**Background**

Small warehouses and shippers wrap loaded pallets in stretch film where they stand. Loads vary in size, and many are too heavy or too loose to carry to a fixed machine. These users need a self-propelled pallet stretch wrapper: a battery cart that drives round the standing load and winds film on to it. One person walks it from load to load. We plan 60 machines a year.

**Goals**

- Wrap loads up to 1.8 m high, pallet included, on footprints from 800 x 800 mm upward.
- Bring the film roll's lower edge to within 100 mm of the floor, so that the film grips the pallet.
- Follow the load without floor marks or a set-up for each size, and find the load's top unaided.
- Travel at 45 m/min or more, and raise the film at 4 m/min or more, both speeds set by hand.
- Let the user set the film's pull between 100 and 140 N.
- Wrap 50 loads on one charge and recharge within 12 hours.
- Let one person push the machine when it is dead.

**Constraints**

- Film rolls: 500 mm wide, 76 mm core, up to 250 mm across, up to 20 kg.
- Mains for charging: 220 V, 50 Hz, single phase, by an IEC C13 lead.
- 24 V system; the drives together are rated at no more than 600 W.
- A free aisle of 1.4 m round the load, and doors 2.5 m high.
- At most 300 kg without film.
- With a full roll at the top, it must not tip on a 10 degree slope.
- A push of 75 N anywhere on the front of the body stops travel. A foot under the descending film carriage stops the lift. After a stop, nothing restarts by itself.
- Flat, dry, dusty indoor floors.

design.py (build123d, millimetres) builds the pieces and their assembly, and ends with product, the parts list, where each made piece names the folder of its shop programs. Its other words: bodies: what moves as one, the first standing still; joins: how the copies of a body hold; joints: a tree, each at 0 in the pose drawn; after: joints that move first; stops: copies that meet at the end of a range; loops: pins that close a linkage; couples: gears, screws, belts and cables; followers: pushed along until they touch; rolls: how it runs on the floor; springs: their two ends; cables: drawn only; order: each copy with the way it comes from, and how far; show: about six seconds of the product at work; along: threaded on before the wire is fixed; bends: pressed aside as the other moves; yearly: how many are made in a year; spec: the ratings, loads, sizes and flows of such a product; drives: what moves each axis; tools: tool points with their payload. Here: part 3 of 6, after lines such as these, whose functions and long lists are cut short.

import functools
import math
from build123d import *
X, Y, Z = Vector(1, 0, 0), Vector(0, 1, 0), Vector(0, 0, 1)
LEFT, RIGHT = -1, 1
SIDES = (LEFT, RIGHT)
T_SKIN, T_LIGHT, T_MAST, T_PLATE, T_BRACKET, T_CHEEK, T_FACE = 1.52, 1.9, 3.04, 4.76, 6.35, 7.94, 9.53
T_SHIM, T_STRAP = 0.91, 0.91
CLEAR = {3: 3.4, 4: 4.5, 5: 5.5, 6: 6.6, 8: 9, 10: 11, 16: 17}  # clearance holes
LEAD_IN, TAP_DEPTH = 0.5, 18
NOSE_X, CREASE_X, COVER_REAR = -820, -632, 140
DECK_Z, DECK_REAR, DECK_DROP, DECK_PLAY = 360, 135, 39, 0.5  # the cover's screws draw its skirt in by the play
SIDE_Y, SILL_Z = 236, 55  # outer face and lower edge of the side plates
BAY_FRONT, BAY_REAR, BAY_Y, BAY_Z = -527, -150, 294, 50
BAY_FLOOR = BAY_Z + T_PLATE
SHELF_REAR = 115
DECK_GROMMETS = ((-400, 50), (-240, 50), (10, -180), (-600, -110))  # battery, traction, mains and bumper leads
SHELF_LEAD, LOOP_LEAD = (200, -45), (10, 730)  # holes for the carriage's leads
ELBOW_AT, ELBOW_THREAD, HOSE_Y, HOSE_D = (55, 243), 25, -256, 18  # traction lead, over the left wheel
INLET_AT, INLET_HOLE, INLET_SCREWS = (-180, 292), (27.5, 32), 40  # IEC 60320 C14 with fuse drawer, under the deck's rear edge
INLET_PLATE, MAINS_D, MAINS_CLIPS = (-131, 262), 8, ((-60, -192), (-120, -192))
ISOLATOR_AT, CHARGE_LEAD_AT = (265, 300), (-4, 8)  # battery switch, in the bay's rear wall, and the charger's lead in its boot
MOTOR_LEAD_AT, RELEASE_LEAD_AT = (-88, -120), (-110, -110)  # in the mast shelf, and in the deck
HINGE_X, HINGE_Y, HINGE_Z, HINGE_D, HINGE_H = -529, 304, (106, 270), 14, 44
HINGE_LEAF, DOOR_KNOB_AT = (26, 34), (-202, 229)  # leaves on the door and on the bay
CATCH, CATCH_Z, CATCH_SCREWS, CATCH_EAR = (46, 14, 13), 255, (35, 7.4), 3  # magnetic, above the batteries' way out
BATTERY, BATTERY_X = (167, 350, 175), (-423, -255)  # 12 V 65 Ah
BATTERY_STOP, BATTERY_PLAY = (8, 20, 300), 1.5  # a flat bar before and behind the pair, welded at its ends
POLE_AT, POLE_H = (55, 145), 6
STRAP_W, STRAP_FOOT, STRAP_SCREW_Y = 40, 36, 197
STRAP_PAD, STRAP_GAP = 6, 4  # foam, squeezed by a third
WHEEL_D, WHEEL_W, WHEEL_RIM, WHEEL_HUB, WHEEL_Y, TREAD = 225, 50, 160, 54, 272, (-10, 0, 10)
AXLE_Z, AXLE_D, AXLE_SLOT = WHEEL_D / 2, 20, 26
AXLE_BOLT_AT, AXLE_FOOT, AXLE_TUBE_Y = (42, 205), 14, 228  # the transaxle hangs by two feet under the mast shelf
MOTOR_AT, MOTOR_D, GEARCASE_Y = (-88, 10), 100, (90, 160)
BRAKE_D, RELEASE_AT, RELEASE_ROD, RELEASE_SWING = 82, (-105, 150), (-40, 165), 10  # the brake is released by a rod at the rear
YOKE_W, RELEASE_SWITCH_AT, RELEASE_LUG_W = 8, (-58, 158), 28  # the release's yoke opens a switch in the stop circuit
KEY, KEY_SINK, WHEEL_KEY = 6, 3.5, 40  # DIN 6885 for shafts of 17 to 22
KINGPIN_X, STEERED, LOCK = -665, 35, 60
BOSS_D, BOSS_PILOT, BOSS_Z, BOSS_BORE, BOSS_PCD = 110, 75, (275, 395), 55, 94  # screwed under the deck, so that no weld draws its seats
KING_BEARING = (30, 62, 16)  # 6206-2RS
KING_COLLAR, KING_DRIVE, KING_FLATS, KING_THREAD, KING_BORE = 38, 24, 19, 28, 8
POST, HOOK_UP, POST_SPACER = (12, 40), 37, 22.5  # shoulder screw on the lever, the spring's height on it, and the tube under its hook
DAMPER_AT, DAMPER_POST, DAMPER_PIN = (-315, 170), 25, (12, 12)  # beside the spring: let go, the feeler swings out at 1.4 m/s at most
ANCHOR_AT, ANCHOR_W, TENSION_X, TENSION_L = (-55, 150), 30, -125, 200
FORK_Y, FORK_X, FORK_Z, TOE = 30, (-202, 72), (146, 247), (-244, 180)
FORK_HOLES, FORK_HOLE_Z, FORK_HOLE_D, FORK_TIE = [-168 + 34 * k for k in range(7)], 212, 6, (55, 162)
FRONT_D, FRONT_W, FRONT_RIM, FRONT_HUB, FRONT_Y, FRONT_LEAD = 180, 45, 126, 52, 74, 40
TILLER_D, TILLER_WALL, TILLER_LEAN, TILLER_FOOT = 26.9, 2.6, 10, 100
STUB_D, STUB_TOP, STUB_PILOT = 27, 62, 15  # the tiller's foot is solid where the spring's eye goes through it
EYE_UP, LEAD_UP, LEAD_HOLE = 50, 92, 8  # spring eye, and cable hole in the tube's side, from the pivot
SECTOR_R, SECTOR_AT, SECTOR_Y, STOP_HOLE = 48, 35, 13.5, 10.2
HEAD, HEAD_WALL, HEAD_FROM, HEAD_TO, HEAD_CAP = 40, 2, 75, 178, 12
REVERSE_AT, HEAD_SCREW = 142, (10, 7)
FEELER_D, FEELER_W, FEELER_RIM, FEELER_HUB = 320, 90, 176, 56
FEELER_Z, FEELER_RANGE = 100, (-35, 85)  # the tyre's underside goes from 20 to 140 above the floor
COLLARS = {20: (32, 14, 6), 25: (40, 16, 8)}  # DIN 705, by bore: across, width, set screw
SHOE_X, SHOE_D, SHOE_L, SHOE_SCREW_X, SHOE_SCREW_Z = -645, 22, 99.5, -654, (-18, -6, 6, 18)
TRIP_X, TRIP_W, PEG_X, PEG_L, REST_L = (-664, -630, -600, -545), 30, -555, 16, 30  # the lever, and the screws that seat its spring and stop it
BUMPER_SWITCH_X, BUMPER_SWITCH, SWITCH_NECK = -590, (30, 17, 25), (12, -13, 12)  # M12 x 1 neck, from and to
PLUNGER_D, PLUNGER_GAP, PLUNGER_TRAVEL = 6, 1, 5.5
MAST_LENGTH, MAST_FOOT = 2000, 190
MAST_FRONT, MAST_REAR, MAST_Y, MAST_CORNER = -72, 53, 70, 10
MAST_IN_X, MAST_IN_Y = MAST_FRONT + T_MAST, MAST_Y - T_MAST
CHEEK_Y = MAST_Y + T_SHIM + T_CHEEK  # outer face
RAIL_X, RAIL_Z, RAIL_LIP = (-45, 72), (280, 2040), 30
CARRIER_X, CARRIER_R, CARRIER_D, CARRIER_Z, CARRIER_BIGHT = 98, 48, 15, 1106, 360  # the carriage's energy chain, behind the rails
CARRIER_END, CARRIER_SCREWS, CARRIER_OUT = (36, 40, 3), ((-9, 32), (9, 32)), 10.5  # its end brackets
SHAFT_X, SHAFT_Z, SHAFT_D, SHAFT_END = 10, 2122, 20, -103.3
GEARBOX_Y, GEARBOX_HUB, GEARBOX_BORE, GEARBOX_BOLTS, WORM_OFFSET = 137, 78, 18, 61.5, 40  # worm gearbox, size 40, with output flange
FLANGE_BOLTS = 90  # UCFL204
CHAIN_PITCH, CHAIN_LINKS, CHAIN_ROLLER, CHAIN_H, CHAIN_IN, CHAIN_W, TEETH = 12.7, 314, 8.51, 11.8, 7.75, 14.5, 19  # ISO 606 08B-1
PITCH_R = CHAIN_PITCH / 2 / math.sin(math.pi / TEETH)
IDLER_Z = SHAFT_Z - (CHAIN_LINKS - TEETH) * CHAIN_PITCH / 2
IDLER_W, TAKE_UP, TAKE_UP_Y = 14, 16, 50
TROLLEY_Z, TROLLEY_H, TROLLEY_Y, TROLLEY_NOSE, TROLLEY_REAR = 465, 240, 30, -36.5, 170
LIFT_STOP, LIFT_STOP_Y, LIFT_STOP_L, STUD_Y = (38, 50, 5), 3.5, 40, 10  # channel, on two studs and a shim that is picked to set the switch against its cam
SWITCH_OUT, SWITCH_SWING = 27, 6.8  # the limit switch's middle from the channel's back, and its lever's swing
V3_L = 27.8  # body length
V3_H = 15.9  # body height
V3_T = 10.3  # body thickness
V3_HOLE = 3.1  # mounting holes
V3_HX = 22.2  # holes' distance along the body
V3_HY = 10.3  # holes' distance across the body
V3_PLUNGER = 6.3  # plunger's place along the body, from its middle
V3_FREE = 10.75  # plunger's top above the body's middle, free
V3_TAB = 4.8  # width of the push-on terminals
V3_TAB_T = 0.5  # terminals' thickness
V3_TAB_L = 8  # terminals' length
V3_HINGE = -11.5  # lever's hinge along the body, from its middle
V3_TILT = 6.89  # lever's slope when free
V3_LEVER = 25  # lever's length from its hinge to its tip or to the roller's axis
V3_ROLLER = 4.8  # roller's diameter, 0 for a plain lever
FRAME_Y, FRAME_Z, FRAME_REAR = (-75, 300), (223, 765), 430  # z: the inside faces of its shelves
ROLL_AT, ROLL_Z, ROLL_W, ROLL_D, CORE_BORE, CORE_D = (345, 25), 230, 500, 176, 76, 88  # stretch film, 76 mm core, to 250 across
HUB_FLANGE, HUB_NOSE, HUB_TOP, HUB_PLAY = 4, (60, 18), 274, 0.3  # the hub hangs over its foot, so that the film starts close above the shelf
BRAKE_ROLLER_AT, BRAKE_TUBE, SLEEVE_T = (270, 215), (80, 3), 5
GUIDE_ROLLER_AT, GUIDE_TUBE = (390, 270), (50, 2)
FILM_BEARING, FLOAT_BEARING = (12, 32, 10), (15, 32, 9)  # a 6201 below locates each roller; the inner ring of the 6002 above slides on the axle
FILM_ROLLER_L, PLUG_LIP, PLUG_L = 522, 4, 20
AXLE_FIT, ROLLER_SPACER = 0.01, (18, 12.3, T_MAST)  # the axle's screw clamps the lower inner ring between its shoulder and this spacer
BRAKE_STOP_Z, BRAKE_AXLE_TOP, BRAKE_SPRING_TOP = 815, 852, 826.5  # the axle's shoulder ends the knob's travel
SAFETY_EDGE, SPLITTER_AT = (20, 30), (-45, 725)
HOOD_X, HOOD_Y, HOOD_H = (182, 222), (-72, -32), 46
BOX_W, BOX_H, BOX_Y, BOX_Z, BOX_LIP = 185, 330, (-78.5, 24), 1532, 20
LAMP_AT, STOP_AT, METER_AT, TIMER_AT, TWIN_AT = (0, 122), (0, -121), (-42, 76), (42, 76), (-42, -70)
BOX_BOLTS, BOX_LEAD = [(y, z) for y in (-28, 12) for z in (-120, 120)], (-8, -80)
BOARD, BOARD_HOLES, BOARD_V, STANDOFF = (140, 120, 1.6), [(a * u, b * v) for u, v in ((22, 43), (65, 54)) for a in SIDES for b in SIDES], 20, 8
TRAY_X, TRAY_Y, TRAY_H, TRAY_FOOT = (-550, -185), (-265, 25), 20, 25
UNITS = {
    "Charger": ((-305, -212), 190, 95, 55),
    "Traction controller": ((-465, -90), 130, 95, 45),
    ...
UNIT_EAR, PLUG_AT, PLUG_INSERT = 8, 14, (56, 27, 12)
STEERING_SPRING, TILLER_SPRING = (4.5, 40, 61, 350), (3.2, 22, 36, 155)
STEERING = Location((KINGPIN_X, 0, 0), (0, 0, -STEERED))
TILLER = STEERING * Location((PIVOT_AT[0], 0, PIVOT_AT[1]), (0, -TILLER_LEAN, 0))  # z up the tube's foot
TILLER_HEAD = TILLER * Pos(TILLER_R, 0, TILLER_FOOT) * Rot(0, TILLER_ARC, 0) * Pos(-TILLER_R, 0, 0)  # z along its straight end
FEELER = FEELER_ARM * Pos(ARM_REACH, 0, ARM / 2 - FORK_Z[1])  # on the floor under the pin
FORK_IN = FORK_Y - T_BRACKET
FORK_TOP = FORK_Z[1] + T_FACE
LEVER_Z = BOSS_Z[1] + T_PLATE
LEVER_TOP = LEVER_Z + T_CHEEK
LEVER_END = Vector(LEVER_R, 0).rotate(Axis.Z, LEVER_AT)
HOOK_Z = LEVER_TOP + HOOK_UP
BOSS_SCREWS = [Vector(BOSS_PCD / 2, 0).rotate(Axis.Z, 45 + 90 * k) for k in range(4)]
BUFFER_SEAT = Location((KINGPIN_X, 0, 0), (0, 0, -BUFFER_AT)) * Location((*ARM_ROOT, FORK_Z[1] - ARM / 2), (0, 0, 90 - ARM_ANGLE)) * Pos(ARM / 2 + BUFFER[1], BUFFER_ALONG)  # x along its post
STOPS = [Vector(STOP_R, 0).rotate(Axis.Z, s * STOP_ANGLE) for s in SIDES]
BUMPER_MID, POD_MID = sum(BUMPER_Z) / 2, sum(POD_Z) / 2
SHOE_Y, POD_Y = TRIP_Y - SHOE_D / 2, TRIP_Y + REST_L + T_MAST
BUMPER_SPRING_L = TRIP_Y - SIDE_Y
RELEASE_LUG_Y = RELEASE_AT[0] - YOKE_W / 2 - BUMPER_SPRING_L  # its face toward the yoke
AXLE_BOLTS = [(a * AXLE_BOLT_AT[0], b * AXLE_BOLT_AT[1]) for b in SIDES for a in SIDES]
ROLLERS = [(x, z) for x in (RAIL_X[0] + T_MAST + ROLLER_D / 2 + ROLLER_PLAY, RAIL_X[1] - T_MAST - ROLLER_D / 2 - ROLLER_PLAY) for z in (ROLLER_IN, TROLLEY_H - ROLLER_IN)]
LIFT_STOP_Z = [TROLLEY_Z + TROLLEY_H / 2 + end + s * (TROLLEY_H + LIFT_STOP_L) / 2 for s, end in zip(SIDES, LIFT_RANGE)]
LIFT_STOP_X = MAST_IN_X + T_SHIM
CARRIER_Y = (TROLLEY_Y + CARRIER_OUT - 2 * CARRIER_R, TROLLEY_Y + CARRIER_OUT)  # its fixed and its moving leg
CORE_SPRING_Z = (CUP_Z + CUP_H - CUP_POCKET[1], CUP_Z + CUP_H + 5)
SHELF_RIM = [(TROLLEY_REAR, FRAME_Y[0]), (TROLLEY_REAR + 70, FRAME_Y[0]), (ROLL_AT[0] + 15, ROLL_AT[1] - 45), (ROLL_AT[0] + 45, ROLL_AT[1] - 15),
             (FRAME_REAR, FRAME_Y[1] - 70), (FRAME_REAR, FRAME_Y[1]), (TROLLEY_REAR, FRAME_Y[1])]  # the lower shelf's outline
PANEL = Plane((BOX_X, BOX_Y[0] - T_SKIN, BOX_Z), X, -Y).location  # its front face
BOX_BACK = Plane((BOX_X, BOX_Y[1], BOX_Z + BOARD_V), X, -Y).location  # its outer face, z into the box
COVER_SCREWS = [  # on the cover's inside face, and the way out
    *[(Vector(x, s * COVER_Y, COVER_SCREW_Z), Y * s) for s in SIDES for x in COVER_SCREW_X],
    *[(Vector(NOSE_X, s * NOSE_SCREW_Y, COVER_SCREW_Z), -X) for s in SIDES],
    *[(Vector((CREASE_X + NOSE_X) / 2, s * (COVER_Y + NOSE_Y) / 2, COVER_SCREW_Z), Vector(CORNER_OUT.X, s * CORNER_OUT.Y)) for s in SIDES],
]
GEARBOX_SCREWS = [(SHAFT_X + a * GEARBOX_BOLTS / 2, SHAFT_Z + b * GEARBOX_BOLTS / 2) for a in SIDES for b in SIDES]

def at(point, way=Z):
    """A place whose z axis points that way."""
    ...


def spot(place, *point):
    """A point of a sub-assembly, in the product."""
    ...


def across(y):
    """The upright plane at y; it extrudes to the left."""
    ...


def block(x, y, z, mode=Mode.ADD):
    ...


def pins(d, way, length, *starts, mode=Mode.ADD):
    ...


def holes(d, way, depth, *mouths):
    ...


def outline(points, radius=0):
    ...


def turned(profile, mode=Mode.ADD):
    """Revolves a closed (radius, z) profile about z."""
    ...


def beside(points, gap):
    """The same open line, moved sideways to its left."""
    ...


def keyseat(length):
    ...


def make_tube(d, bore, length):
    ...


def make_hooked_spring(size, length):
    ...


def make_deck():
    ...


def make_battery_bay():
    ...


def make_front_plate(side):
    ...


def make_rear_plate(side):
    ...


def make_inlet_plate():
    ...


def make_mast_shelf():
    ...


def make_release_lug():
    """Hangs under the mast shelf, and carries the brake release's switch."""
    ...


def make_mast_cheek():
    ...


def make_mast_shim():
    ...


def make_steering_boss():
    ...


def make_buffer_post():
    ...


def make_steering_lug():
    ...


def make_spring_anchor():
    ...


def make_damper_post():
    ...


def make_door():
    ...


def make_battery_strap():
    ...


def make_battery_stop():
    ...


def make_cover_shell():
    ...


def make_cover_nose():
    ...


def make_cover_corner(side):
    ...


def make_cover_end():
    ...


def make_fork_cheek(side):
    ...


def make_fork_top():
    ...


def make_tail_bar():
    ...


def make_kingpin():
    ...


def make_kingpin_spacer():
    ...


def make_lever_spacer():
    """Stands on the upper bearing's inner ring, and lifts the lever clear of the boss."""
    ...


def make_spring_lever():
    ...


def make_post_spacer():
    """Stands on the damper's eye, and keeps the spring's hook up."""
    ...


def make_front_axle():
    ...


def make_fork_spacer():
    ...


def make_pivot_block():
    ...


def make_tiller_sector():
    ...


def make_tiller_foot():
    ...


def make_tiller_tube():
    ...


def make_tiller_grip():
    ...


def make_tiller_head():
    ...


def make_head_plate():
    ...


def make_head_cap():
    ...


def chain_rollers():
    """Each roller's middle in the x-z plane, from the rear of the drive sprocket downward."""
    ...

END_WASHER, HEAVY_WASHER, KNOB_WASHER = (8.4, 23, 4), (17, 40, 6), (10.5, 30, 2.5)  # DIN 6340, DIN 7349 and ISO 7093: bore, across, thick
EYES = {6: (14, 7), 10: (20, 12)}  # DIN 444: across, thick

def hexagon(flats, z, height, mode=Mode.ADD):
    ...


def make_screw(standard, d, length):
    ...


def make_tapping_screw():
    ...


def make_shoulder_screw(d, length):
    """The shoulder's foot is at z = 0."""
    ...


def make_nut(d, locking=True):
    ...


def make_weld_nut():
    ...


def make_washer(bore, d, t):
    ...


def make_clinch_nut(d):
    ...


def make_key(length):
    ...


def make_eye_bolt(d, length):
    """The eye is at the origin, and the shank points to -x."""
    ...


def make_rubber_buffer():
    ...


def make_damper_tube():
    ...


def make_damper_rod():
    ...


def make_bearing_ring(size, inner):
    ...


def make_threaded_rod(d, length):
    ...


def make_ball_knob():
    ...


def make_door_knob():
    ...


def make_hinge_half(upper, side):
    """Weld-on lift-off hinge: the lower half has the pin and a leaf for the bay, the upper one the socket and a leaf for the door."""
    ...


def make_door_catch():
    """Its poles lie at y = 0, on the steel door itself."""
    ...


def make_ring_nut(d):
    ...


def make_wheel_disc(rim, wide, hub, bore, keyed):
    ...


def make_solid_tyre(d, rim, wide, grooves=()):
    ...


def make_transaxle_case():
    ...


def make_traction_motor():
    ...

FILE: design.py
def make_brake_yoke():
    """The brake's hand release, about the middle of its two pivots; its cams stay over centre."""
    r, up, seat = BRAKE_D / 2 + 3, RELEASE_AT[1] - AXLE_Z - MOTOR_AT[1], RELEASE_ROD[0] - MOTOR_AT[0]
    with BuildPart() as yoke:
        with BuildSketch(across(YOKE_W / 2)):
            Circle(r + 5)
            Circle(r, mode=Mode.SUBTRACT)
        extrude(amount=YOKE_W)
        split(bisect_by=Plane.YZ.offset(-5))
        for s in SIDES:
            pins(6, -Z * s, 10, (0, 0, s * (r + 2)))
        pins(14, X, 22, (seat - 10, 0, up))
        holes(8, X, 14, (seat - 2, 0, up))
    return yoke.part


def make_half_shaft():
    """z runs outward from the wheel's middle."""
    r, hub = AXLE_D / 2, WHEEL_HUB / 2
    with BuildPart() as shaft:
        turned([(0, 190 - WHEEL_Y), (r, 190 - WHEEL_Y), (r, -hub - 6), (15, -hub - 6), (15, -hub), (r, -hub), (r, hub - 1.5), (r - LEAD_IN, hub - 1), (0, hub - 1)])
        extrude(Plane.YZ.offset(r - KEY_SINK) * keyseat(WHEEL_KEY), KEY, mode=Mode.SUBTRACT)
        holes(8, -Z, 18, (0, 0, hub - 1))
    return shaft.part


def make_worm_gearbox():
    """About the output axis; z is the robot's y, and y points down."""
    z0, z1 = GEARBOX_Y - 35.5, GEARBOX_Y + 35.5
    with BuildPart() as box:
        with BuildSketch(Plane.XY.offset(MAST_Y)):  # output flange
            RectangleRounded(92, 92, 10)
        extrude(amount=10)
        pins(62, Z, z0 - MAST_Y, (0, 0, MAST_Y))
        block((-50, 71), (-48, 48), (z0, z1))
        for y in (-27, -9, 9, 27):  # cooling ribs
            block((-50, -44), (y - 5, y + 5), (z0 + 8, z1 - 8), Mode.SUBTRACT)
        pins(66, Z, z1 - z0 + 2, (0, 0, z0))
        pins(54, Y, 62, (WORM_OFFSET, 0, GEARBOX_Y))
        pins(90, Y, 8, (WORM_OFFSET, 62, GEARBOX_Y))
        holes(30.1, Z, GEARBOX_Y, (0, 0, MAST_Y))
        holes(8, Z, 10, *[(x - SHAFT_X, z - SHAFT_Z, MAST_Y) for x, z in GEARBOX_SCREWS])
    return box.part


def make_lift_motor():
    with BuildPart() as motor:
        pins(80, Y, 165, (WORM_OFFSET, 70, GEARBOX_Y))
        block((-52, 10), (110, 182), (GEARBOX_Y - 22, GEARBOX_Y + 34))  # terminal box
    return motor.part


def make_gearbox_sleeve():
    with BuildPart() as sleeve:
        add(make_tube(30, GEARBOX_BORE, GEARBOX_HUB))
        block((0, GEARBOX_BORE / 2 + 2.8), (-KEY / 2, KEY / 2), (0, GEARBOX_HUB), Mode.SUBTRACT)
    return sleeve.part


def make_sprocket(idler):
    seat, tip = CHAIN_ROLLER / 2 + 0.1, PITCH_R + 2.6
    with BuildPart() as sprocket:
        with BuildSketch(Plane.XY.offset(-3.6)):
            Circle(tip)
            with PolarLocations(PITCH_R, TEETH):
                Circle(seat, mode=Mode.SUBTRACT)
                add(outline([(-1.8, -3.9), (4, -6.2), (4, 6.2), (-1.8, 3.9)]), mode=Mode.SUBTRACT)
        extrude(amount=7.2)
        if idler:
            Cylinder(28, IDLER_W - 1)
            Cylinder(14.35, IDLER_W, mode=Mode.SUBTRACT)
        else:
            pins(60, Z, 24.4, (0, 0, 0))
            holes(SHAFT_D, Z, 28, (0, 0, -3.6))
            block((0, SHAFT_D / 2 + 2.8), (-KEY / 2, KEY / 2), (-3.6, 24.4), Mode.SUBTRACT)
            holes(6, X, 30, (0, 0, 14))
    return sprocket.part


def make_chain():
    with BuildPart() as chain:
        with BuildSketch(across(CHAIN_W / 2), across((CHAIN_W - CHAIN_IN) / 2 - CHAIN_W / 2)):
            with Locations((SHAFT_X, (SHAFT_Z + IDLER_Z) / 2)):
                SlotCenterToCenter(SHAFT_Z - IDLER_Z, 2 * PITCH_R + CHAIN_H, rotation=90)
                SlotCenterToCenter(SHAFT_Z - IDLER_Z, 2 * PITCH_R - CHAIN_H, rotation=90, mode=Mode.SUBTRACT)
        extrude(amount=(CHAIN_W - CHAIN_IN) / 2)
        pins(CHAIN_ROLLER, Y, CHAIN_IN, *[(p.X, -CHAIN_IN / 2, p.Y) for p in chain_rollers()])
    return chain.part


# ---------------------------------------------------------------- electrics, as sold

def make_battery():
    a, b, high = BATTERY
    with BuildPart() as battery:
        with BuildSketch():
            RectangleRounded(a, b, 6)
        extrude(amount=high)
        for s in SIDES:  # the poles stand in steps of the lid
            block((POLE_AT[0] - 22, a), (s * (POLE_AT[1] - 25), s * b), (high - 16, high), Mode.SUBTRACT)
        pins(16, Z, POLE_H, *[(POLE_AT[0], s * POLE_AT[1], high - 16) for s in SIDES])
        holes(6, -Z, 14, *[(POLE_AT[0], s * POLE_AT[1], high - 16 + POLE_H) for s in SIDES])
    return battery.part


def make_strap_pad():
    with BuildPart() as pad:
        block((-STRAP_W / 2, STRAP_W / 2), (-POLE_AT[1], POLE_AT[1]), (-STRAP_PAD, 0))
    return pad.part


def make_isolator():
    """z = 0 is the wall's inner face: the threaded neck goes through it, and the two studs point inward."""
    with BuildPart() as switch:
        turned([(0, -35), (20, -35), (20, 0), (11, 0), (11, 14), (0, 14)])
        pins(8, -Z, 14, *[(s * 11, 0, -35) for s in SIDES])
    return switch.part


def make_isolator_boot():
    """Stretched over the switch's body; it shuts in both studs."""
    r = 20 / BOOT_STRETCH
    with BuildPart() as boot:
        turned([(0, -62), (r + 3, -62), (r + 3, -22), (r, -22), (r, -60), (0, -60)])
        holes(7.2, Z, 2, *[(s * 11, 0, -62) for s in SIDES])
        holes(4.2, Z, 2, (*CHARGE_LEAD_AT, -62))
    return boot.part


@functools.cache
def make_pole_boot():
    """Stretched over the pole's screw; its tunnel covers the lug."""
    with BuildPart() as boot:
        pins(22, Z, 14, (0, 0, -4))
        block((-23, 0), (-6, 6), (-4, 10))
        holes(17, Z, 5.3, (0, 0, -4))
        block((-23, 0), (-4, 4), (-4, 7.5), Mode.SUBTRACT)
        hexagon(10 / BOOT_STRETCH, 0, 5.2, Mode.SUBTRACT)
    return boot.part


def make_main_fuse():
    """A fuse link in an insulated holder, whose ring goes straight on the pole."""
    with BuildPart() as fuse:
        add(make_tube(12, 6.3, 1.2))
        block((-25, -4.2), (-3.5, 3.5), (0, 1.2))
        block((-62, -25), (-9, 9), (-2, 12))
    return fuse.part


def make_isolator_key():
    with BuildPart() as key:
        pins(16, Z, 8, (0, 0, 14))
        with BuildSketch(Plane.XY.offset(22)):
            SlotOverall(42, 9)
        extrude(amount=16)
    return key.part

def make_unit(name):
    """A power unit on its flanged base, with ribs, studs or terminals on top."""
    _, length, wide, high = UNITS[name]
    with BuildPart() as unit:
        block((-length / 2 - 2 * UNIT_EAR + 2, length / 2 + 2 * UNIT_EAR - 2), (-wide / 2, wide / 2), (0, 3))
        block((-length / 2, length / 2), (-wide / 2, wide / 2), (0, high - 8))
        if name == "Contactor":
            pins(8, Z, high, *[(s * length / 4, 0, 0) for s in SIDES])
            pins(4, Z, high, *[(s * length / 4, 18, 0) for s in SIDES])  # coil
        elif name == "Mast socket":
            u, v, deep = PLUG_INSERT
            pins(16, Z, high, *[(-0.37 * length, s * 10, 0) for s in SIDES])  # glands
            block((PLUG_AT - u / 2, PLUG_AT + u / 2), (-v / 2, v / 2), (high - 8 - deep - 1, high), Mode.SUBTRACT)
        elif name in ("Fuse block", "Terminal strip"):
            with GridLocations(12, 0, int(length / 12), 1):
                Box(8, wide - 8, high, align=(Align.CENTER, Align.CENTER, Align.MIN))
        else:
            with GridLocations(0, 11, 1, int(wide / 11)):
                Box(length - 48, 3, high, align=(Align.CENTER, Align.CENTER, Align.MIN))
            for s in SIDES if name == "Charger" else (RIGHT,):  # the charger's mains end lies apart from all 24 V wiring
                block((s * (length / 2 - 16), s * length / 2), (10 - wide / 2, wide / 2 - 10), (0, high))
        holes(CLEAR[4], Z, 3, *[(s * (length / 2 + UNIT_EAR), 0, 0) for s in SIDES])
    return unit.part


def make_mast_plug():
    u, v, deep = PLUG_INSERT
    with BuildPart() as plug:
        with BuildSketch():
            RectangleRounded(u + 14, v + 14, 4)
        extrude(amount=48)
        block((-u / 2, u / 2), (-v / 2, v / 2), (-deep, 0))
        pins(26, X, 50, (0, 0, 28))  # gland
    return plug.part


INLET_BODY, BOOT_STRETCH, INLET_PINS = (27.1, 31.6), 1.06, ((-7, 3), (7, 3), (0, 7))  # live, neutral, earth


def make_mains_inlet():
    with BuildPart() as inlet:
        with BuildSketch():
            RectangleRounded(31, 36, 2)
            with GridLocations(INLET_SCREWS, 0, 2, 1):
                Circle(5)
            make_hull()
        extrude(amount=3)
        with BuildSketch():
            Rectangle(*INLET_BODY)
        extrude(amount=-24)
        block((-12.3, 12.3), (-3.3, 13.3), (-13.5, 3), Mode.SUBTRACT)
        block((-3.5, 3.5), (-8.2, -6.2), (1.5, 3), Mode.SUBTRACT)  # pulls the fuse drawer
        for x, y in INLET_PINS:
            block((x - 1, x + 1), (y - 2, y + 2), (-32, 1.5))
        with Locations(*[(s * INLET_SCREWS / 2, 0, 3) for s in SIDES]):
            CounterSinkHole(CLEAR[3] / 2, 3.36, 3, 90)
    return inlet.part


def make_inlet_boot():
    """Shuts in the inlet's live tabs; it is stretched over the inlet's body."""
    u, v = [size / 2 / BOOT_STRETCH for size in INLET_BODY]
    with BuildPart() as boot:
        block((-u - 1.5, u + 1.5), (-v - 1.5, v + 1.5), (-52, -T_PLATE - 4))
        block((-u, u), (-v, v), (-50, 0), Mode.SUBTRACT)
        holes(MAINS_D + 4, Z, 2, (0, 5, -52))
    return boot.part


def make_inlet_cap():
    with BuildPart() as cap:
        block((-15.5, 15.5), (-18, 18), (3, 6))
        block((-12.4, 12.4), (-3.4, 13.4), (-5, 3))
        block((-10.4, 10.4), (-1.4, 11.4), (-5, 3), Mode.SUBTRACT)
        block((-8, 8), (-14, -11), (6, 18))  # tab
    return cap.part


@functools.cache
def make_ring_lug(screw, barrel, t):
    """A crimped ring terminal, whose barrel points to -x and ends 3.6 screw diameters away."""
    with BuildPart() as lug:
        add(make_tube(2 * screw, screw + 0.3, t))
        block((-2 * screw, -0.7 * screw), (-0.4 * screw, 0.4 * screw), (0, t))
        pins(barrel, -X, 2 * screw, (-1.6 * screw, 0, barrel / 2 - 0.1))
    return lug.part


def make_v3_body():
    mid = V3_T / 2
    with BuildPart() as body:
        with Locations((0, 0, mid)):
            Box(V3_L, V3_H, V3_T)
        fillet(body.edges().filter_by(Axis.Z), 1)
        with Locations(*[(V3_HINGE, V3_H / 2 + 0.2, z) for z in (1.2, V3_T - 1.2)]):
            Box(3, 2, 2.4)  # ears that hold the lever's pin
        with Locations((V3_HINGE, V3_H / 2 + 0.25, mid)):
            Cylinder(0.8, V3_T - 2, mode=Mode.SUBTRACT)
        with Locations(*[(s * V3_HX / 2, -s * V3_HY / 2, mid) for s in (-1, 1)]):
            Cylinder(V3_HOLE / 2, V3_T, mode=Mode.SUBTRACT)
        with Locations((0, 0, V3_T)):
            Box(14, 8, 0.5, mode=Mode.SUBTRACT)  # the sunk field for the ratings
        with Locations(Location((V3_PLUNGER, V3_H / 2, mid), (90, 0, 0))):
            Cylinder(2, 12, mode=Mode.SUBTRACT)
        with Locations((-9, -V3_H / 2 - V3_TAB_L / 2 + 0.5, mid)):
            Box(V3_TAB_T, V3_TAB_L + 1, V3_TAB)  # common
        with Locations(*[(V3_L / 2 + V3_TAB_L / 2 - 0.5, y, mid) for y in (4.5, -1.5)]):
            Box(V3_TAB_L + 1, V3_TAB_T, V3_TAB)  # normally closed, normally open
        with Locations(Location((-9, -V3_H / 2 - V3_TAB_L + 3, mid), (0, 90, 0))):
            Cylinder(0.8, 3, mode=Mode.SUBTRACT)
        with Locations(Location((V3_L / 2 + V3_TAB_L - 3, 1.5, mid), (90, 0, 0))):
            Cylinder(0.8, 9, mode=Mode.SUBTRACT)
    return body.part


def make_v3_lever():
    hinge, mid = V3_H / 2 + 0.25, V3_T / 2
    with BuildPart() as lever:
        with Locations((V3_HINGE, hinge, mid)):
            Cylinder(0.7, V3_T - 2.2)  # the pin that it swings on
        with Locations(Location((V3_HINGE, hinge, mid), (0, 0, V3_TILT))):
            with Locations((V3_LEVER / 2, 0.65, 0)):
                Box(V3_LEVER, 0.5, 4.4)
            if V3_ROLLER:
                with Locations(*[(V3_LEVER, 0.4 + V3_ROLLER / 4 + 0.5, z) for z in (-1.95, 1.95)]):
                    Box(3, V3_ROLLER / 2 + 1, 0.5)  # cheeks
                with Locations((V3_LEVER, 1.2 + V3_ROLLER / 2, 0)):
                    Cylinder(V3_ROLLER / 2, 3.2)  # the roller, which turns on its rivet
                    Cylinder(0.8, 5)
        with Locations(Location((V3_PLUNGER, V3_FREE + 0.1, mid), (90, 0, 0))):
            Cylinder(1.5, 4, align=(Align.CENTER, Align.CENTER, Align.MIN))  # the plunger, which goes down with the lever
    return lever.part


def make_bumper_switch():
    """z = 0 is the side plate's outer face; two nuts set the neck in it."""
    (wide, thick, high), (d, low, top) = BUMPER_SWITCH, SWITCH_NECK
    with BuildPart() as switch:
        block((-wide / 2, wide / 2), (-thick / 2, thick / 2), (low - high, low))
        pins(d, Z, top - low, (0, 0, low))
        holes(PLUNGER_D + 0.1, -Z, top, (0, 0, top))
    return switch.part


def make_switch_plunger():
    tip = BUMPER_SPRING_L - PLUNGER_GAP
    with BuildPart() as plunger:
        pins(PLUNGER_D, Z, tip - PLUNGER_TRAVEL, (0, 0, PLUNGER_TRAVEL))
        fillet(plunger.edges().group_by(Axis.Z)[-1], 2)
    return plunger.part


def make_photocell():
    with BuildPart() as cell:
        block((0, 12), (-10, 14), (-15, 15))
        pins(8, Y, 1, (6, 14, -6), (6, 14, 6))  # lenses
        holes(3.2, X, 12, *[(0, 0, s * 9) for s in SIDES])
    return cell.part


def make_safety_edge():
    """A mitred frame under the whole rim of the lower shelf."""
    with BuildPart() as edge:
        with BuildSketch():
            add(outline(SHELF_RIM))
            add(outline(beside([SHELF_RIM[-1], *SHELF_RIM, SHELF_RIM[0]], SAFETY_EDGE[0])[1:-1]), mode=Mode.SUBTRACT)
        extrude(amount=-SAFETY_EDGE[1])
    return edge.part


def make_lead_splitter():
    with BuildPart() as splitter:
        block((0, 12), (-12, 12), (-16, 16))
        holes(CLEAR[4], X, 12, (0, 0, 0))
    return splitter.part


@functools.cache
def make_device_body(bezel, deep):
    """A 22 mm panel device: bezel in front of z = 0, threaded barrel behind."""
    with BuildPart() as body:
        turned([(0, -deep), (11, -deep), (11, 0), (14.7, 0), (14.7, bezel - 1), (13.7, bezel), (11.1, bezel), (11.1, 1), (0, 1)])
    return body.part


def make_button(high):
    with BuildPart() as button:
        turned([(0, 1), (11, 1), (11, high - 1.5), (8, high), (0, high)])
    return button.part


def make_dial_knob():
    with BuildPart() as knob:
        turned([(0, 1), (11, 1), (11, 12), (9, 27), (0, 27)])
        block((-1, 1), (3, 11), (26, 27), Mode.SUBTRACT)  # pointer
    return knob.part


def make_twin_body():
    with BuildPart() as body:
        with BuildSketch():
            SlotOverall(46, 28)
        extrude(amount=8)
        pins(22, -Z, 40, (0, 0, 0))
    return body.part


def make_twin_key():
    return make_tube(21, 0, 6)


def make_instrument(cut_out, deep, keys=0):
    """A panel instrument whose sprung barbs snap behind its cut-out."""
    u, v = cut_out[0] / 2, cut_out[1] / 2
    with BuildPart() as case:
        block((-u - 2, u + 2), (-v - 2, v + 2), (0, 5))
        block((0.2 - u, u - 0.2), (0.2 - v, v - 0.2), (-deep, 0))
        add(make_display(cut_out), mode=Mode.SUBTRACT)
        block((5 - u, u - 5), (v - 19, v - 3), (4, 5), Mode.SUBTRACT)  # window
        if keys:
            with Locations((0, 10 - v, 5)), GridLocations(10, 0, keys, 1):
                Box(7, 7, 3)
        for s in SIDES:
            barb = [(s * (u - 1), -T_SKIN - 0.05), (s * (u + 0.5), -T_SKIN - 0.05), (s * (u - 0.2), -9), (s * (u - 1), -9)]
            extrude(across(4) * outline(barb), 8, -Y)
            block((s * (u - 3), s * (u - 1.4)), (-5, 5), (-20, -0.5), Mode.SUBTRACT)
    return case.part


def make_display(cut_out):
    with BuildPart() as glass:
        block((4 - cut_out[0] / 2, cut_out[0] / 2 - 4), (cut_out[1] / 2 - 20, cut_out[1] / 2 - 2), (3, 4))
    return glass.part


# ---------------------------------------------------------------- flange bearing and emergency stop, from their data sheets

UCFL_A = 113  # length of the flange
UCFL_W = 60  # width of the flange
UCFL_HOLE = 12  # bolt hole
UCFL_G = 12  # flange thickness
UCFL_HUB = 25.5  # height of the housing
UCFL_I = 15  # height of the bearing's middle
UCFL_BORE = 20  # shaft diameter
UCFL_SEAT = 47  # ball seat of the insert
UCFL_B = 31  # inner ring's length
UCFL_SHORT = 12.7  # inner ring from the middle to its short end
UCFL_BO = 17  # insert's outer ring width
UCFL_RIM = 28.2  # inner ring's outside
UCFL_GRUB = 6  # two grub screws, 120 degrees apart
UCFL_KEY = 3  # hexagon key for them
UCFL_END = 4.8  # grub screws from the long end


def make_ucfl_housing():
    with BuildPart() as housing:
        with BuildSketch():
            Circle(UCFL_W / 2)
            with Locations((-FLANGE_BOLTS / 2, 0), (FLANGE_BOLTS / 2, 0)):
                Circle((UCFL_A - FLANGE_BOLTS) / 2)
            make_hull()
        extrude(amount=UCFL_G)
        fillet(housing.edges().group_by(Axis.Z)[-1], 1.5)
        with Locations((0, 0, UCFL_G)):
            Cone(UCFL_W / 2 - 2, 0.46 * UCFL_W, UCFL_HUB - UCFL_G, align=(Align.CENTER, Align.CENTER, Align.MIN))
        with Locations(Pos(0, 0, (UCFL_G + UCFL_HUB) / 2 + 1) * Rot(0, 0, -50) * Rot(0, 90, 0)):  # the grease nipple
            Cylinder(3.5, UCFL_W / 2 + 4, align=(Align.CENTER, Align.CENTER, Align.MIN))
            Cylinder(2.2, UCFL_W / 2 + 8, align=(Align.CENTER, Align.CENTER, Align.MIN))
        with Locations((0, 0, UCFL_I)):
            Sphere(UCFL_SEAT / 2 + 0.05, mode=Mode.SUBTRACT)  # the insert swivels in this seat
        with Locations((0, 0, UCFL_I / 2)):
            Box(UCFL_SEAT + 0.1, UCFL_BO + 0.6, UCFL_I, mode=Mode.SUBTRACT)  # the insert goes in here, turned on edge
        Cylinder(0.43 * UCFL_W, 0.7 * UCFL_G, mode=Mode.SUBTRACT)  # the back is hollow
        with Locations((-FLANGE_BOLTS / 2, 0), (FLANGE_BOLTS / 2, 0)):
            Cylinder(UCFL_HOLE / 2, 3 * UCFL_G, mode=Mode.SUBTRACT)
    return housing.part


def make_ucfl_outer_ring():
    with BuildPart() as ring:
        Sphere(UCFL_SEAT / 2)
        Cylinder(UCFL_SEAT, UCFL_BO, mode=Mode.INTERSECT)
        Cylinder(UCFL_RIM / 2 + 0.05, UCFL_BO, mode=Mode.SUBTRACT)
        with Locations((0, 0, -UCFL_BO / 2), (0, 0, UCFL_BO / 2)):
            Cylinder(0.2 * UCFL_RIM + 0.3 * UCFL_SEAT, 2.4, mode=Mode.SUBTRACT)  # the seals lie a little deep
    return ring.part


def make_ucfl_inner_ring():
    with BuildPart() as ring:
        Cylinder(UCFL_RIM / 2, UCFL_B, align=(Align.CENTER, Align.CENTER, Align.MIN))
        chamfer(ring.edges().filter_by(GeomType.CIRCLE), 0.6)
        Cylinder(UCFL_BORE / 2, 3 * UCFL_B, mode=Mode.SUBTRACT)
        for turn in (-100, 20):
            side = Pos(0, 0, UCFL_B - UCFL_END) * Rot(0, 0, turn) * Pos(UCFL_RIM / 2, 0, 0) * Rot(0, 90, 0)
            with Locations(side):
                Cylinder(UCFL_GRUB / 2, 1.6, mode=Mode.SUBTRACT)  # a grub screw, just under the surface
            with BuildSketch(Plane(side)):
                RegularPolygon(UCFL_KEY / math.sqrt(3), 6)
            extrude(amount=-3, mode=Mode.SUBTRACT)
    return ring.part


ESTOP_D = 22  # threaded body in the hole
ESTOP_COLLAR = 29.5  # collar diameter
ESTOP_COLLAR_H = 11  # collar height
ESTOP_HEAD = 40  # mushroom head diameter
ESTOP_HEAD_H = 19  # head height
ESTOP_RISE = 39  # head's top above the panel
ESTOP_TRAVEL = 5  # travel to the latch
ESTOP_PANEL = 2  # panel thickness that it is drawn for
ESTOP_MAX_PANEL = 5  # thickest panel
ESTOP_NUT = 29  # fixing ring diameter
ESTOP_NUT_H = 6  # fixing ring height
ESTOP_DEEP = 47  # depth behind the panel's front
ESTOP_BLOCK_W = 10  # width of one contact block
ESTOP_BLOCK_L = 38  # length of the contact blocks
ESTOP_BLOCKS = 2  # contact blocks side by side
ESTOP_SCREW = 5.5  # head of a terminal screw, turned from behind


def make_estop_body():
    with BuildPart() as body:
        Cylinder(ESTOP_COLLAR / 2, ESTOP_COLLAR_H, align=(Align.CENTER, Align.CENTER, Align.MIN))
        fillet(body.edges().group_by(Axis.Z)[-1], 1.2)
        Cylinder(ESTOP_D / 2, ESTOP_MAX_PANEL + ESTOP_NUT_H + 2, rotation=(180, 0, 0), align=(Align.CENTER, Align.CENTER, Align.MIN))
        with Locations((0, 0, ESTOP_COLLAR_H)):
            Cylinder(0.41 * ESTOP_D + 0.15, 2 * ESTOP_TRAVEL + 2, mode=Mode.SUBTRACT)  # the head's stem slides here
    return body.part


def make_estop_head():
    with BuildPart() as head:
        with Locations((0, 0, ESTOP_RISE - ESTOP_HEAD_H / 2)):
            Cylinder(ESTOP_HEAD / 2, ESTOP_HEAD_H)
        fillet(head.edges().group_by(Axis.Z)[-1], 0.5 * ESTOP_HEAD_H)
        fillet(head.edges().group_by(Axis.Z)[0], 1.5)
        with Locations((0, 0, ESTOP_COLLAR_H - 0.8)):
            Cylinder(0.41 * ESTOP_D, ESTOP_RISE - ESTOP_COLLAR_H - 2, align=(Align.CENTER, Align.CENTER, Align.MIN))
        with BuildSketch(Plane.XY.offset(ESTOP_RISE)):  # arrows that show the way to turn
            for a in (0, 120, 240):
                SlotArc(CenterArc((0, 0), 0.19 * ESTOP_HEAD, a, 60), 0.035 * ESTOP_HEAD)
                with Locations(Location((0.19 * ESTOP_HEAD * math.cos(math.radians(a)), 0.19 * ESTOP_HEAD * math.sin(math.radians(a)), 0), (0, 0, a + 30))):
                    RegularPolygon(0.07 * ESTOP_HEAD, 3)
        extrude(amount=-0.7, mode=Mode.SUBTRACT)
    return head.part


def make_estop_nut():
    with BuildPart() as nut:
        with Locations((0, 0, -ESTOP_PANEL - ESTOP_NUT_H / 2)):
            Cylinder(ESTOP_NUT / 2, ESTOP_NUT_H)
            with PolarLocations(ESTOP_NUT / 2, 12):
                Cylinder(0.05 * ESTOP_NUT, ESTOP_NUT_H, mode=Mode.SUBTRACT)
            Cylinder(ESTOP_D / 2, ESTOP_NUT_H, mode=Mode.SUBTRACT)
    return nut.part


def make_estop_contacts():
    top = -ESTOP_MAX_PANEL - ESTOP_NUT_H - 2
    with BuildPart() as contacts:
        with Locations((0, 0, top - 3)):
            Box(ESTOP_COLLAR, ESTOP_COLLAR, 6)  # coupling on the body's end
        fillet(contacts.edges().filter_by(Axis.Z), 2)
        with Locations((0, 0, (top - 6 - ESTOP_DEEP) / 2)):
            with GridLocations(ESTOP_BLOCK_W, 0, ESTOP_BLOCKS, 1):
                Box(ESTOP_BLOCK_W - 0.3, ESTOP_BLOCK_L, ESTOP_DEEP + top - 6)
        with GridLocations(ESTOP_BLOCK_W, ESTOP_BLOCK_L, ESTOP_BLOCKS, 2):
            with Locations((0, 0, 8 - ESTOP_DEEP)):
                Box(4.5, 12, 4.5, mode=Mode.SUBTRACT)  # the wire goes in at the block's end
        with GridLocations(ESTOP_BLOCK_W, ESTOP_BLOCK_L - 10, ESTOP_BLOCKS, 2):
            with Locations((0, 0, -ESTOP_DEEP)):
                Cylinder(ESTOP_SCREW / 2 + 0.5, 6, mode=Mode.SUBTRACT)
            with Locations((0, 0, 2.2 - ESTOP_DEEP)):
                Cylinder(ESTOP_SCREW / 2, 2.4)  # terminal screw, sunk
            with Locations((0, 0, 1 - ESTOP_DEEP)):
                Box(ESTOP_SCREW, 1, 1.6, mode=Mode.SUBTRACT)
    return contacts.part


# ---------------------------------------------------------------- where the copies stand

def spring_place(a, b, post):
    """A hooked spring from a to b, whose loops lie square to the post."""
    return Plane(a, post.cross(b - a), b - a).location


def wheel_place(side, lead=0, y=WHEEL_Y, z=AXLE_Z):
    return Plane((-lead, side * y, z), X, Y * side).location


def wall(side, y, t):
    """Where a plate of thickness t stands, so that its outer face is at y on that side."""
    return Pos(0, -y if side == LEFT else y - t, 0)


def flipped(side, *point):
    return Location(point, (180 if side == LEFT else 0, 0, 0))


def clip(point, along, out):
    return Plane(Vector(point), along, out).location


REAR_WHEELS = [wheel_place(s) for s in SIDES]
FRONT_WHEELS = [STEERING * wheel_place(s, FRONT_LEAD, FRONT_Y, FRONT_D / 2) for s in SIDES]
BATTERIES = [Pos(x, 0, BAY_FLOOR) for x in BATTERY_X]
POLES = [spot(place, POLE_AT[0], s * POLE_AT[1], BATTERY[2] - 16 + POLE_H) for place in BATTERIES for s in SIDES]
SHAFT = Plane((SHAFT_X, 0, SHAFT_Z), X, Y).location
SHAFT_ENDS = [SHAFT * at((0, 0, SHAFT_END), -Z), SHAFT * Pos(0, 0, GEARBOX_Y + GEARBOX_HUB / 2)]
IDLER = Plane((SHAFT_X, 0, IDLER_Z), X, Y).location
FLANGE_BEARING = Plane((SHAFT_X, -MAST_Y, SHAFT_Z), Z, -Y).location
TROLLEY = Pos(0, 0, TROLLEY_Z)
TROLLEY_ROLLERS = [TROLLEY * at((x, s * TROLLEY_Y, z), Y * s) for s in SIDES for x, z in ROLLERS]
LIFT_STOPS = [Pos(LIFT_STOP_X, LIFT_STOP_Y, z) for z in LIFT_STOP_Z]
LIFT_SWITCHES = [place * Plane((SWITCH_OUT, -(LIFT_STOP[1] + V3_T) / 2, 0), Z * s, Y * s).location for s, place in zip(SIDES, LIFT_STOPS)]  # their middles
CARRIER_ENDS = [Plane((CARRIER_X, y - s * CARRIER_OUT, z), -X * s, Y * s).location for s, y, z in zip(SIDES, CARRIER_Y, (CARRIER_Z, TROLLEY_Z))]
SHOES = [Pos(SHOE_X, s * SHOE_Y, POD_MID) for s in SIDES]
PEGS = [at((PEG_X, s * SIDE_Y, BUMPER_MID), Y * s) for s in SIDES]
BUMPER_SWITCHES = [Plane((BUMPER_SWITCH_X, s * SIDE_Y, BUMPER_MID), X, Y * s).location for s in SIDES]
CATCHES = [Plane((BAY_REAR - T_PLATE, s * BAY_Y, CATCH_Z), Z * s, -X).location for s in SIDES]
YOKE = Pos(MOTOR_AT[0], RELEASE_AT[0], AXLE_Z + MOTOR_AT[1])
RELEASE = at((sum(RELEASE_ROD), *RELEASE_AT), X)
RELEASE_SWITCH = Plane((RELEASE_SWITCH_AT[0], RELEASE_LUG_Y, RELEASE_SWITCH_AT[1]), -X, Y).location
PLUNGER_SWITCHES = [*BUMPER_SWITCHES, RELEASE_SWITCH]
ROLL = Pos(*ROLL_AT, 0)
HUB_COLLAR = ROLL * Pos(0, 0, HUB_TOP + 1)
FILM_ROLLERS = [Pos(*point, FRAME_Z[0] + ROLLER_SPACER[2]) for point in (BRAKE_ROLLER_AT, GUIDE_ROLLER_AT)]
ROLLER_ENDS = [place * at((0, 0, z), way) for place in FILM_ROLLERS for z, way in ((0, Z), (FILM_ROLLER_L, -Z))]  # z into the roller
FLOAT_SEATS = [place * Pos(0, 0, FILM_BEARING[2] - FLOAT_BEARING[2]) for place in ROLLER_ENDS[1::2]]
KNOBS = [ROLL * Pos(0, 0, CORE_SPRING_Z[1]), Pos(*BRAKE_ROLLER_AT, BRAKE_SPRING_TOP)]
PHOTOCELL = Pos(HOOD_X[0] + T_MAST, sum(HOOD_Y) / 2, FRAME_Z[1] + T_PLATE + HOOD_H / 2 - 3)
BOX = PANEL * Pos(0, 0, -T_SKIN)
BOARD_PLACE = BOX_BACK * Pos(0, 0, STANDOFF)
TILLER_BUTTONS = [TILLER_HEAD * Pos(0, 0, HEAD_TO + HEAD_CAP), TILLER_HEAD * at((0, HEAD / 2, REVERSE_AT), Y)]
ELBOW = Plane((ELBOW_AT[0], -SIDE_Y, ELBOW_AT[1]), X, -Y).location
INLET = Plane((SHELF_REAR, *INLET_AT), Y, X).location
PLUG = Pos(*UNITS["Mast socket"][0], DECK_Z + TRAY_H) * Pos(PLUG_AT, 0, UNITS["Mast socket"][3] - 8)
ISOLATOR = Plane((BAY_REAR - T_PLATE, *ISOLATOR_AT), Z, X).location
SPLITTER = Pos(TROLLEY_REAR + T_PLATE, *SPLITTER_AT)
POLE_LUGS = [Location(pole, (0, 0, -90 * s)) for pole, s in zip(POLES, 2 * SIDES)]
TILLER_GROMMET = TILLER * at((0, TILLER_D / 2, LEAD_UP), Y)
LEAD_BUSHES = [STEERING * at((0, 0, FORK_Z[1]), -Z), STEERING * Pos(0, 0, LEVER_TOP + KING_THREAD)]
GROMMETS = [*[Pos(x, y, DECK_Z) for x, y in DECK_GROMMETS], Pos(*MOTOR_LEAD_AT, MAST_FOOT), at((MAST_FRONT - T_SKIN, BOX_LEAD[0], BOX_Z + BOX_LEAD[1]), -X)]
SMALL_GROMMETS = [Pos(*SHELF_LEAD, FRAME_Z[1] + T_PLATE), at((TROLLEY_REAR + T_PLATE, *LOOP_LEAD), X), Pos(*SHELF_LEAD, FRAME_Z[0]), Pos(*RELEASE_LEAD_AT, DECK_Z)]
BAY_CLIPS = [clip((BAY_FRONT, y, z), along, -X) for y, z, along in ((-140, 200, Z), (140, 200, Z), (70, 300, -Y), (-60, 300, -Y))]
MAST_CLIPS = [clip((MAST_IN_X, -48, z), along, X) for z, along in ((450, Z), (780, Z), (1350, Z), (1990, -Z), (1700, -Z))]
RAIL_CLIPS = [clip((RAIL_X[1], -50, z), Z, X) for z in (1250, 1620, 1990)]
CARRIAGE_CLIPS = [TROLLEY * clip((CARRIER_X, TROLLEY_Y, 170), -Z, Y), *[clip((TROLLEY_REAR + T_PLATE, -60, z), Z, X) for z in (330, 555)]]
EYE = TILLER * Pos((STUB_D + EYES[6][0]) / 2, 0, EYE_UP)
LEVER_POST, TENSION_EYE = STEERING * Pos(LEVER_END + Z * LEVER_TOP), Plane((TENSION_X, ANCHOR_AT[1], HOOK_Z), -X, Y).location
SPRING_WAY = (TENSION_EYE.position - spot(LEVER_POST, 0, 0, HOOK_UP)).normalized()
STEERING_HOOKS = (spot(LEVER_POST, 0, 0, HOOK_UP) - SPRING_WAY * (POST[0] + STEERING_SPRING[0]) / 2, TENSION_EYE.position - SPRING_WAY)
DAMPER_ENDS = (Vector(*DAMPER_AT, LEVER_TOP + DAMPER_PIN[1] / 2), spot(LEVER_POST, 0, 0, DAMPER_PIN[1] / 2))  # the tube's eye and the rod's
DAMPER_WAY = DAMPER_ENDS[1] - DAMPER_ENDS[0]
TILLER_HOOKS = (spot(EYE, -0.2, 0, 0), spot(STEERING, FORK_HOLES[3] + (FORK_HOLE_D + TILLER_SPRING[0]) / 2, 0, FORK_HOLE_Z))
PIN_FOOT = FEELER * at((0, 0, FEELER_Z - FEELER_HUB / 2), -Z)
IDLER_COLLARS = [IDLER * Pos(0, 0, z) for z in (-IDLER_W / 2 - COLLARS[SHAFT_D][1], IDLER_W / 2)]
ESTOP = PANEL * Pos(*STOP_AT)

if __name__ == "__main__":
    assembly = Compound(children=[
        Location() * make_deck(),  # Deck-1
        Location() * make_battery_bay(),  # Battery bay-1
        wall(LEFT, SIDE_Y, T_PLATE) * make_front_plate(LEFT),  # Left front plate-1
        wall(RIGHT, SIDE_Y, T_PLATE) * make_front_plate(RIGHT),  # Right front plate-1
        wall(LEFT, SIDE_Y, T_PLATE) * make_rear_plate(LEFT),  # Left rear plate-1
        wall(RIGHT, SIDE_Y, T_PLATE) * make_rear_plate(RIGHT),  # Right rear plate-1
        Pos(0, 0, MAST_FOOT) * make_mast_shelf(),  # Mast shelf-1
        *[Pos(x, y, MAST_FOOT) * make_weld_nut() for x, y in AXLE_BOLTS],  # Shelf nut
        Pos(0, RELEASE_LUG_Y - T_PLATE, 0) * make_release_lug(),  # Release lug-1
        Location() * make_inlet_plate(),  # Inlet plate-1
        *[wall(s, CHEEK_Y, T_CHEEK) * make_mast_cheek() for s in SIDES],  # Mast cheek
        *[wall(s, MAST_Y + T_SHIM, T_SHIM) * make_mast_shim() for s in SIDES],  # Mast shim
        Pos(KINGPIN_X, 0, BOSS_Z[0]) * make_steering_boss(),  # Steering boss-1
        *[Pos(KINGPIN_X, 0, DECK_Z) * Pos(point) * make_screw("ISO4762", 8, 20) for point in BOSS_SCREWS],  # Boss screw
        *[Pos(KINGPIN_X, 0, BOSS_Z[0]) * at(point, -Z) * make_screw("ISO4762", 10, 20) for point in STOPS],  # Steering stop
        BUFFER_SEAT * make_buffer_post(),  # Buffer post-1
        BUFFER_SEAT * at((0, 0, 0), -X) * make_rubber_buffer(),  # Steering buffer-1
        Pos(*ANCHOR_AT, DECK_Z) * make_spring_anchor(),  # Spring anchor-1
        Pos(*DAMPER_AT, DECK_Z) * make_damper_post(),  # Damper post-1
        Pos(*DAMPER_AT, LEVER_TOP) * make_shoulder_screw(*DAMPER_PIN),  # Damper pin-1
        Plane(DAMPER_ENDS[0], DAMPER_WAY, Z).location * make_damper_tube(),  # Steering damper-1
        Plane(DAMPER_ENDS[1], -DAMPER_WAY, Z).location * make_damper_rod(),  # Damper rod-1
        TENSION_EYE * make_eye_bolt(10, TENSION_L),  # Tension bolt-1
        at((ANCHOR_AT[0] + ANCHOR_W, ANCHOR_AT[1], HOOK_Z), X) * make_nut(10),  # Tension nut-1
        at((*ANCHOR_AT, HOOK_Z), -X) * make_nut(10, False),  # Tension lock nut-1
        *[wall(s, BAY_Y + T_LIGHT, T_LIGHT) * make_door() for s in SIDES],  # Battery door
        *[Pos(HINGE_X, -HINGE_Y, z) * make_hinge_half(False, LEFT) for z in HINGE_Z],  # Left hinge pin
        *[Pos(HINGE_X, -HINGE_Y, z) * make_hinge_half(True, LEFT) for z in HINGE_Z],  # Left hinge socket
        *[Pos(HINGE_X, HINGE_Y, z) * make_hinge_half(False, RIGHT) for z in HINGE_Z],  # Right hinge pin
        *[Pos(HINGE_X, HINGE_Y, z) * make_hinge_half(True, RIGHT) for z in HINGE_Z],  # Right hinge socket
        *[at((DOOR_KNOB_AT[0], s * (BAY_Y + T_LIGHT), DOOR_KNOB_AT[1]), Y * s) * make_door_knob() for s in SIDES],  # Door knob
        *[at((DOOR_KNOB_AT[0], s * BAY_Y, DOOR_KNOB_AT[1]), -Y * s) * make_nut(8) for s in SIDES],  # Door knob nut
        *[place * make_door_catch() for place in CATCHES],  # Door catch
        *[place * Pos(s * CATCH_SCREWS[0] / 2, -CATCH_SCREWS[1], CATCH_EAR) * make_screw("ISO4762", 3, 8) for place in CATCHES for s in SIDES],  # Catch screw
        *[Pos(x + s * ((BATTERY[0] + BATTERY_STOP[0]) / 2 + BATTERY_PLAY), 0, BAY_FLOOR) * make_battery_stop() for x, s in zip(BATTERY_X, SIDES)],  # Battery stop
        *[place * make_battery() for place in BATTERIES],  # Battery
        *[place * make_battery_strap() for place in BATTERIES],  # Battery strap
        *[place * Pos(0, 0, BATTERY[2] + STRAP_GAP) * make_strap_pad() for place in BATTERIES],  # Strap pad
        *[place * Pos(0, s * STRAP_SCREW_Y, T_LIGHT) * make_screw("ISO4017", 6, 12) for place in BATTERIES for s in SIDES],  # Strap screw

        *[place * at((0, s * STRAP_SCREW_Y, -T_PLATE), -Z) * make_clinch_nut(6) for place in BATTERIES for s in SIDES],  # Strap nut
        POLE_LUGS[0] * make_main_fuse(),  # Main fuse-1
        *[place * make_ring_lug(6, 7, 1.2) for place in POLE_LUGS[1:]],  # Pole lug
        *[place * Pos(0, 0, 1.2) * make_screw("ISO4017", 6, 12) for place in POLE_LUGS],  # Pole screw
        *[place * make_pole_boot() for place in POLE_LUGS],  # Pole boot
        ISOLATOR * make_isolator(),  # Battery switch-1
        ISOLATOR * make_isolator_key(),  # Battery switch key-1
        ISOLATOR * Pos(0, 0, T_PLATE) * make_ring_nut(22),  # Battery switch nut-1
        ISOLATOR * make_isolator_boot(),  # Battery switch boot-1
        Location() * make_cover_shell(),  # Cover shell-1
        Location() * make_cover_nose(),  # Cover nose-1
        Location() * make_cover_corner(LEFT),  # Cover left corner-1
        Location() * make_cover_corner(RIGHT),  # Cover right corner-1
        *[Location((COVER_REAR - T_SKIN / 2, 0, 0), (0, 0, turn)) * make_cover_end() for turn in (180, 0)],  # Cover end
        *[at(point + out * T_SKIN, out) * make_screw("ISO7380", 6, 12) for point, out in COVER_SCREWS],  # Cover screw
        *[at(point - out * (DECK_PLAY + T_PLATE), -out) * make_clinch_nut(6) for point, out in COVER_SCREWS],  # Cover nut
        Pos(0, 0, AXLE_Z) * make_transaxle_case(),  # Transaxle case-1
        Pos(0, 0, AXLE_Z) * make_traction_motor(),  # Traction motor-1
        YOKE * make_brake_yoke(),  # Brake yoke-1
        RELEASE * make_threaded_rod(8, RELEASE_ROD[1]),  # Release rod-1
        RELEASE * Pos(0, 0, -13) * make_ball_knob(),  # Release knob-1
        *[place * make_half_shaft() for place in REAR_WHEELS],  # Half shaft
        *[at((x, y, MAST_FOOT - T_PLATE - AXLE_FOOT), -Z) * make_screw("ISO4017", 10, 30) for x, y in AXLE_BOLTS],  # Axle bolt
        *[place * Pos(AXLE_D / 2 - KEY_SINK, 0, 0) * make_key(WHEEL_KEY) for place in REAR_WHEELS],  # Wheel key
        *[place * make_wheel_disc(WHEEL_RIM, WHEEL_W, WHEEL_HUB, AXLE_D, True) for place in REAR_WHEELS],  # Drive wheel
        *[place * make_solid_tyre(WHEEL_D, WHEEL_RIM, WHEEL_W, TREAD) for place in REAR_WHEELS],  # Drive tyre
        *[place * Pos(0, 0, WHEEL_HUB / 2) * make_washer(*END_WASHER) for place in REAR_WHEELS],  # Hub washer
        *[place * Pos(0, 0, WHEEL_HUB / 2 + END_WASHER[2]) * make_washer(8.1, 14.8, 2) for place in REAR_WHEELS],  # Hub lock washer
        *[place * Pos(0, 0, WHEEL_HUB / 2 + END_WASHER[2] + 2) * make_screw("ISO4762", 8, 20) for place in REAR_WHEELS],  # Hub screw
        *[Pos(KINGPIN_X, 0, z) * make_bearing_ring(KING_BEARING, False) for z in (BOSS_Z[0], BOSS_Z[1] - KING_BEARING[2])],  # Kingpin bearing outer
        *[Pos(KINGPIN_X, 0, z) * make_bearing_ring(KING_BEARING, True) for z in (BOSS_Z[0], BOSS_Z[1] - KING_BEARING[2])],  # Kingpin bearing inner
        Pos(KINGPIN_X, 0, BOSS_Z[0] + KING_BEARING[2]) * make_kingpin_spacer(),  # Kingpin spacer-1
        STEERING * make_kingpin(),  # Kingpin-1
        STEERING * Pos(0, 0, FORK_Z[1]) * make_fork_top(),  # Fork top-1
        STEERING * Pos(0, 0, FORK_TOP) * make_steering_lug(),  # Steering lug-1
        STEERING * wall(LEFT, FORK_Y, T_BRACKET) * make_fork_cheek(LEFT),  # Left fork cheek-1
        STEERING * wall(RIGHT, FORK_Y, T_BRACKET) * make_fork_cheek(RIGHT),  # Right fork cheek-1
        STEERING * Pos(0, -FORK_Y, 0) * make_tail_bar(),  # Tail bar-1
        STEERING * at((-FRONT_LEAD, 0, FRONT_D / 2), Y) * make_front_axle(),  # Front axle-1
        STEERING * at((FORK_TIE[0], -FORK_IN, FORK_TIE[1]), Y) * make_fork_spacer(),  # Fork spacer-1
        STEERING * at((FORK_TIE[0], -FORK_Y, FORK_TIE[1]), -Y) * make_screw("ISO4762", 10, 75),  # Tie bolt-1
        STEERING * at((FORK_TIE[0], FORK_Y, FORK_TIE[1]), Y) * make_nut(10),  # Tie nut-1
        *[place * make_wheel_disc(FRONT_RIM, FRONT_W, FRONT_HUB, AXLE_D + 0.05, False) for place in FRONT_WHEELS],  # Front wheel
        *[place * make_solid_tyre(FRONT_D, FRONT_RIM, FRONT_W) for place in FRONT_WHEELS],  # Front tyre
        *[place * Pos(0, 0, FRONT_HUB / 2 + 0.2) * make_washer(*HEAVY_WASHER) for place in FRONT_WHEELS],  # Axle washer
        *[place * Pos(0, 0, FRONT_HUB / 2 + 0.2 + HEAVY_WASHER[2]) * make_nut(16) for place in FRONT_WHEELS],  # Axle nut
        STEERING * Pos(0, 0, BOSS_Z[1]) * make_lever_spacer(),  # Lever spacer-1
        STEERING * Pos(0, 0, LEVER_Z) * make_spring_lever(),  # Spring lever-1
        STEERING * Pos(0, 0, LEVER_TOP) * make_washer(*HEAVY_WASHER),  # Kingpin washer-1
        STEERING * Pos(0, 0, LEVER_TOP + HEAVY_WASHER[2]) * make_nut(16),  # Kingpin nut-1
        LEVER_POST * make_shoulder_screw(*POST),  # Spring post-1
        LEVER_POST * Pos(0, 0, DAMPER_PIN[1]) * make_post_spacer(),  # Post spacer-1
        spring_place(*STEERING_HOOKS, Z) * make_hooked_spring(STEERING_SPRING, (STEERING_HOOKS[1] - STEERING_HOOKS[0]).length),  # Steering spring-1
        TILLER * make_pivot_block(),  # Pivot block-1
        TILLER * Pos(0, SECTOR_Y, 0) * make_tiller_sector(),  # Tiller sector-1
        TILLER * make_tiller_foot(),  # Tiller foot-1
        TILLER * make_tiller_tube(),  # Tiller tube-1
        *[TILLER_HEAD * Rot(0, 0, turn) * make_tiller_grip() for turn in (180, 0)],  # Tiller grip
        TILLER_HEAD * make_tiller_head(),  # Tiller head-1
        TILLER_HEAD * Pos(0, 0, HEAD_FROM) * make_head_plate(),  # Head plate-1
        TILLER_HEAD * Pos(0, 0, HEAD_TO) * make_head_cap(),  # Head cap-1
        *[TILLER_HEAD * at((HEAD_SCREW[0], s * HEAD / 2, HEAD_TO - HEAD_SCREW[1]), Y * s) * make_tapping_screw() for s in SIDES],  # Head screw
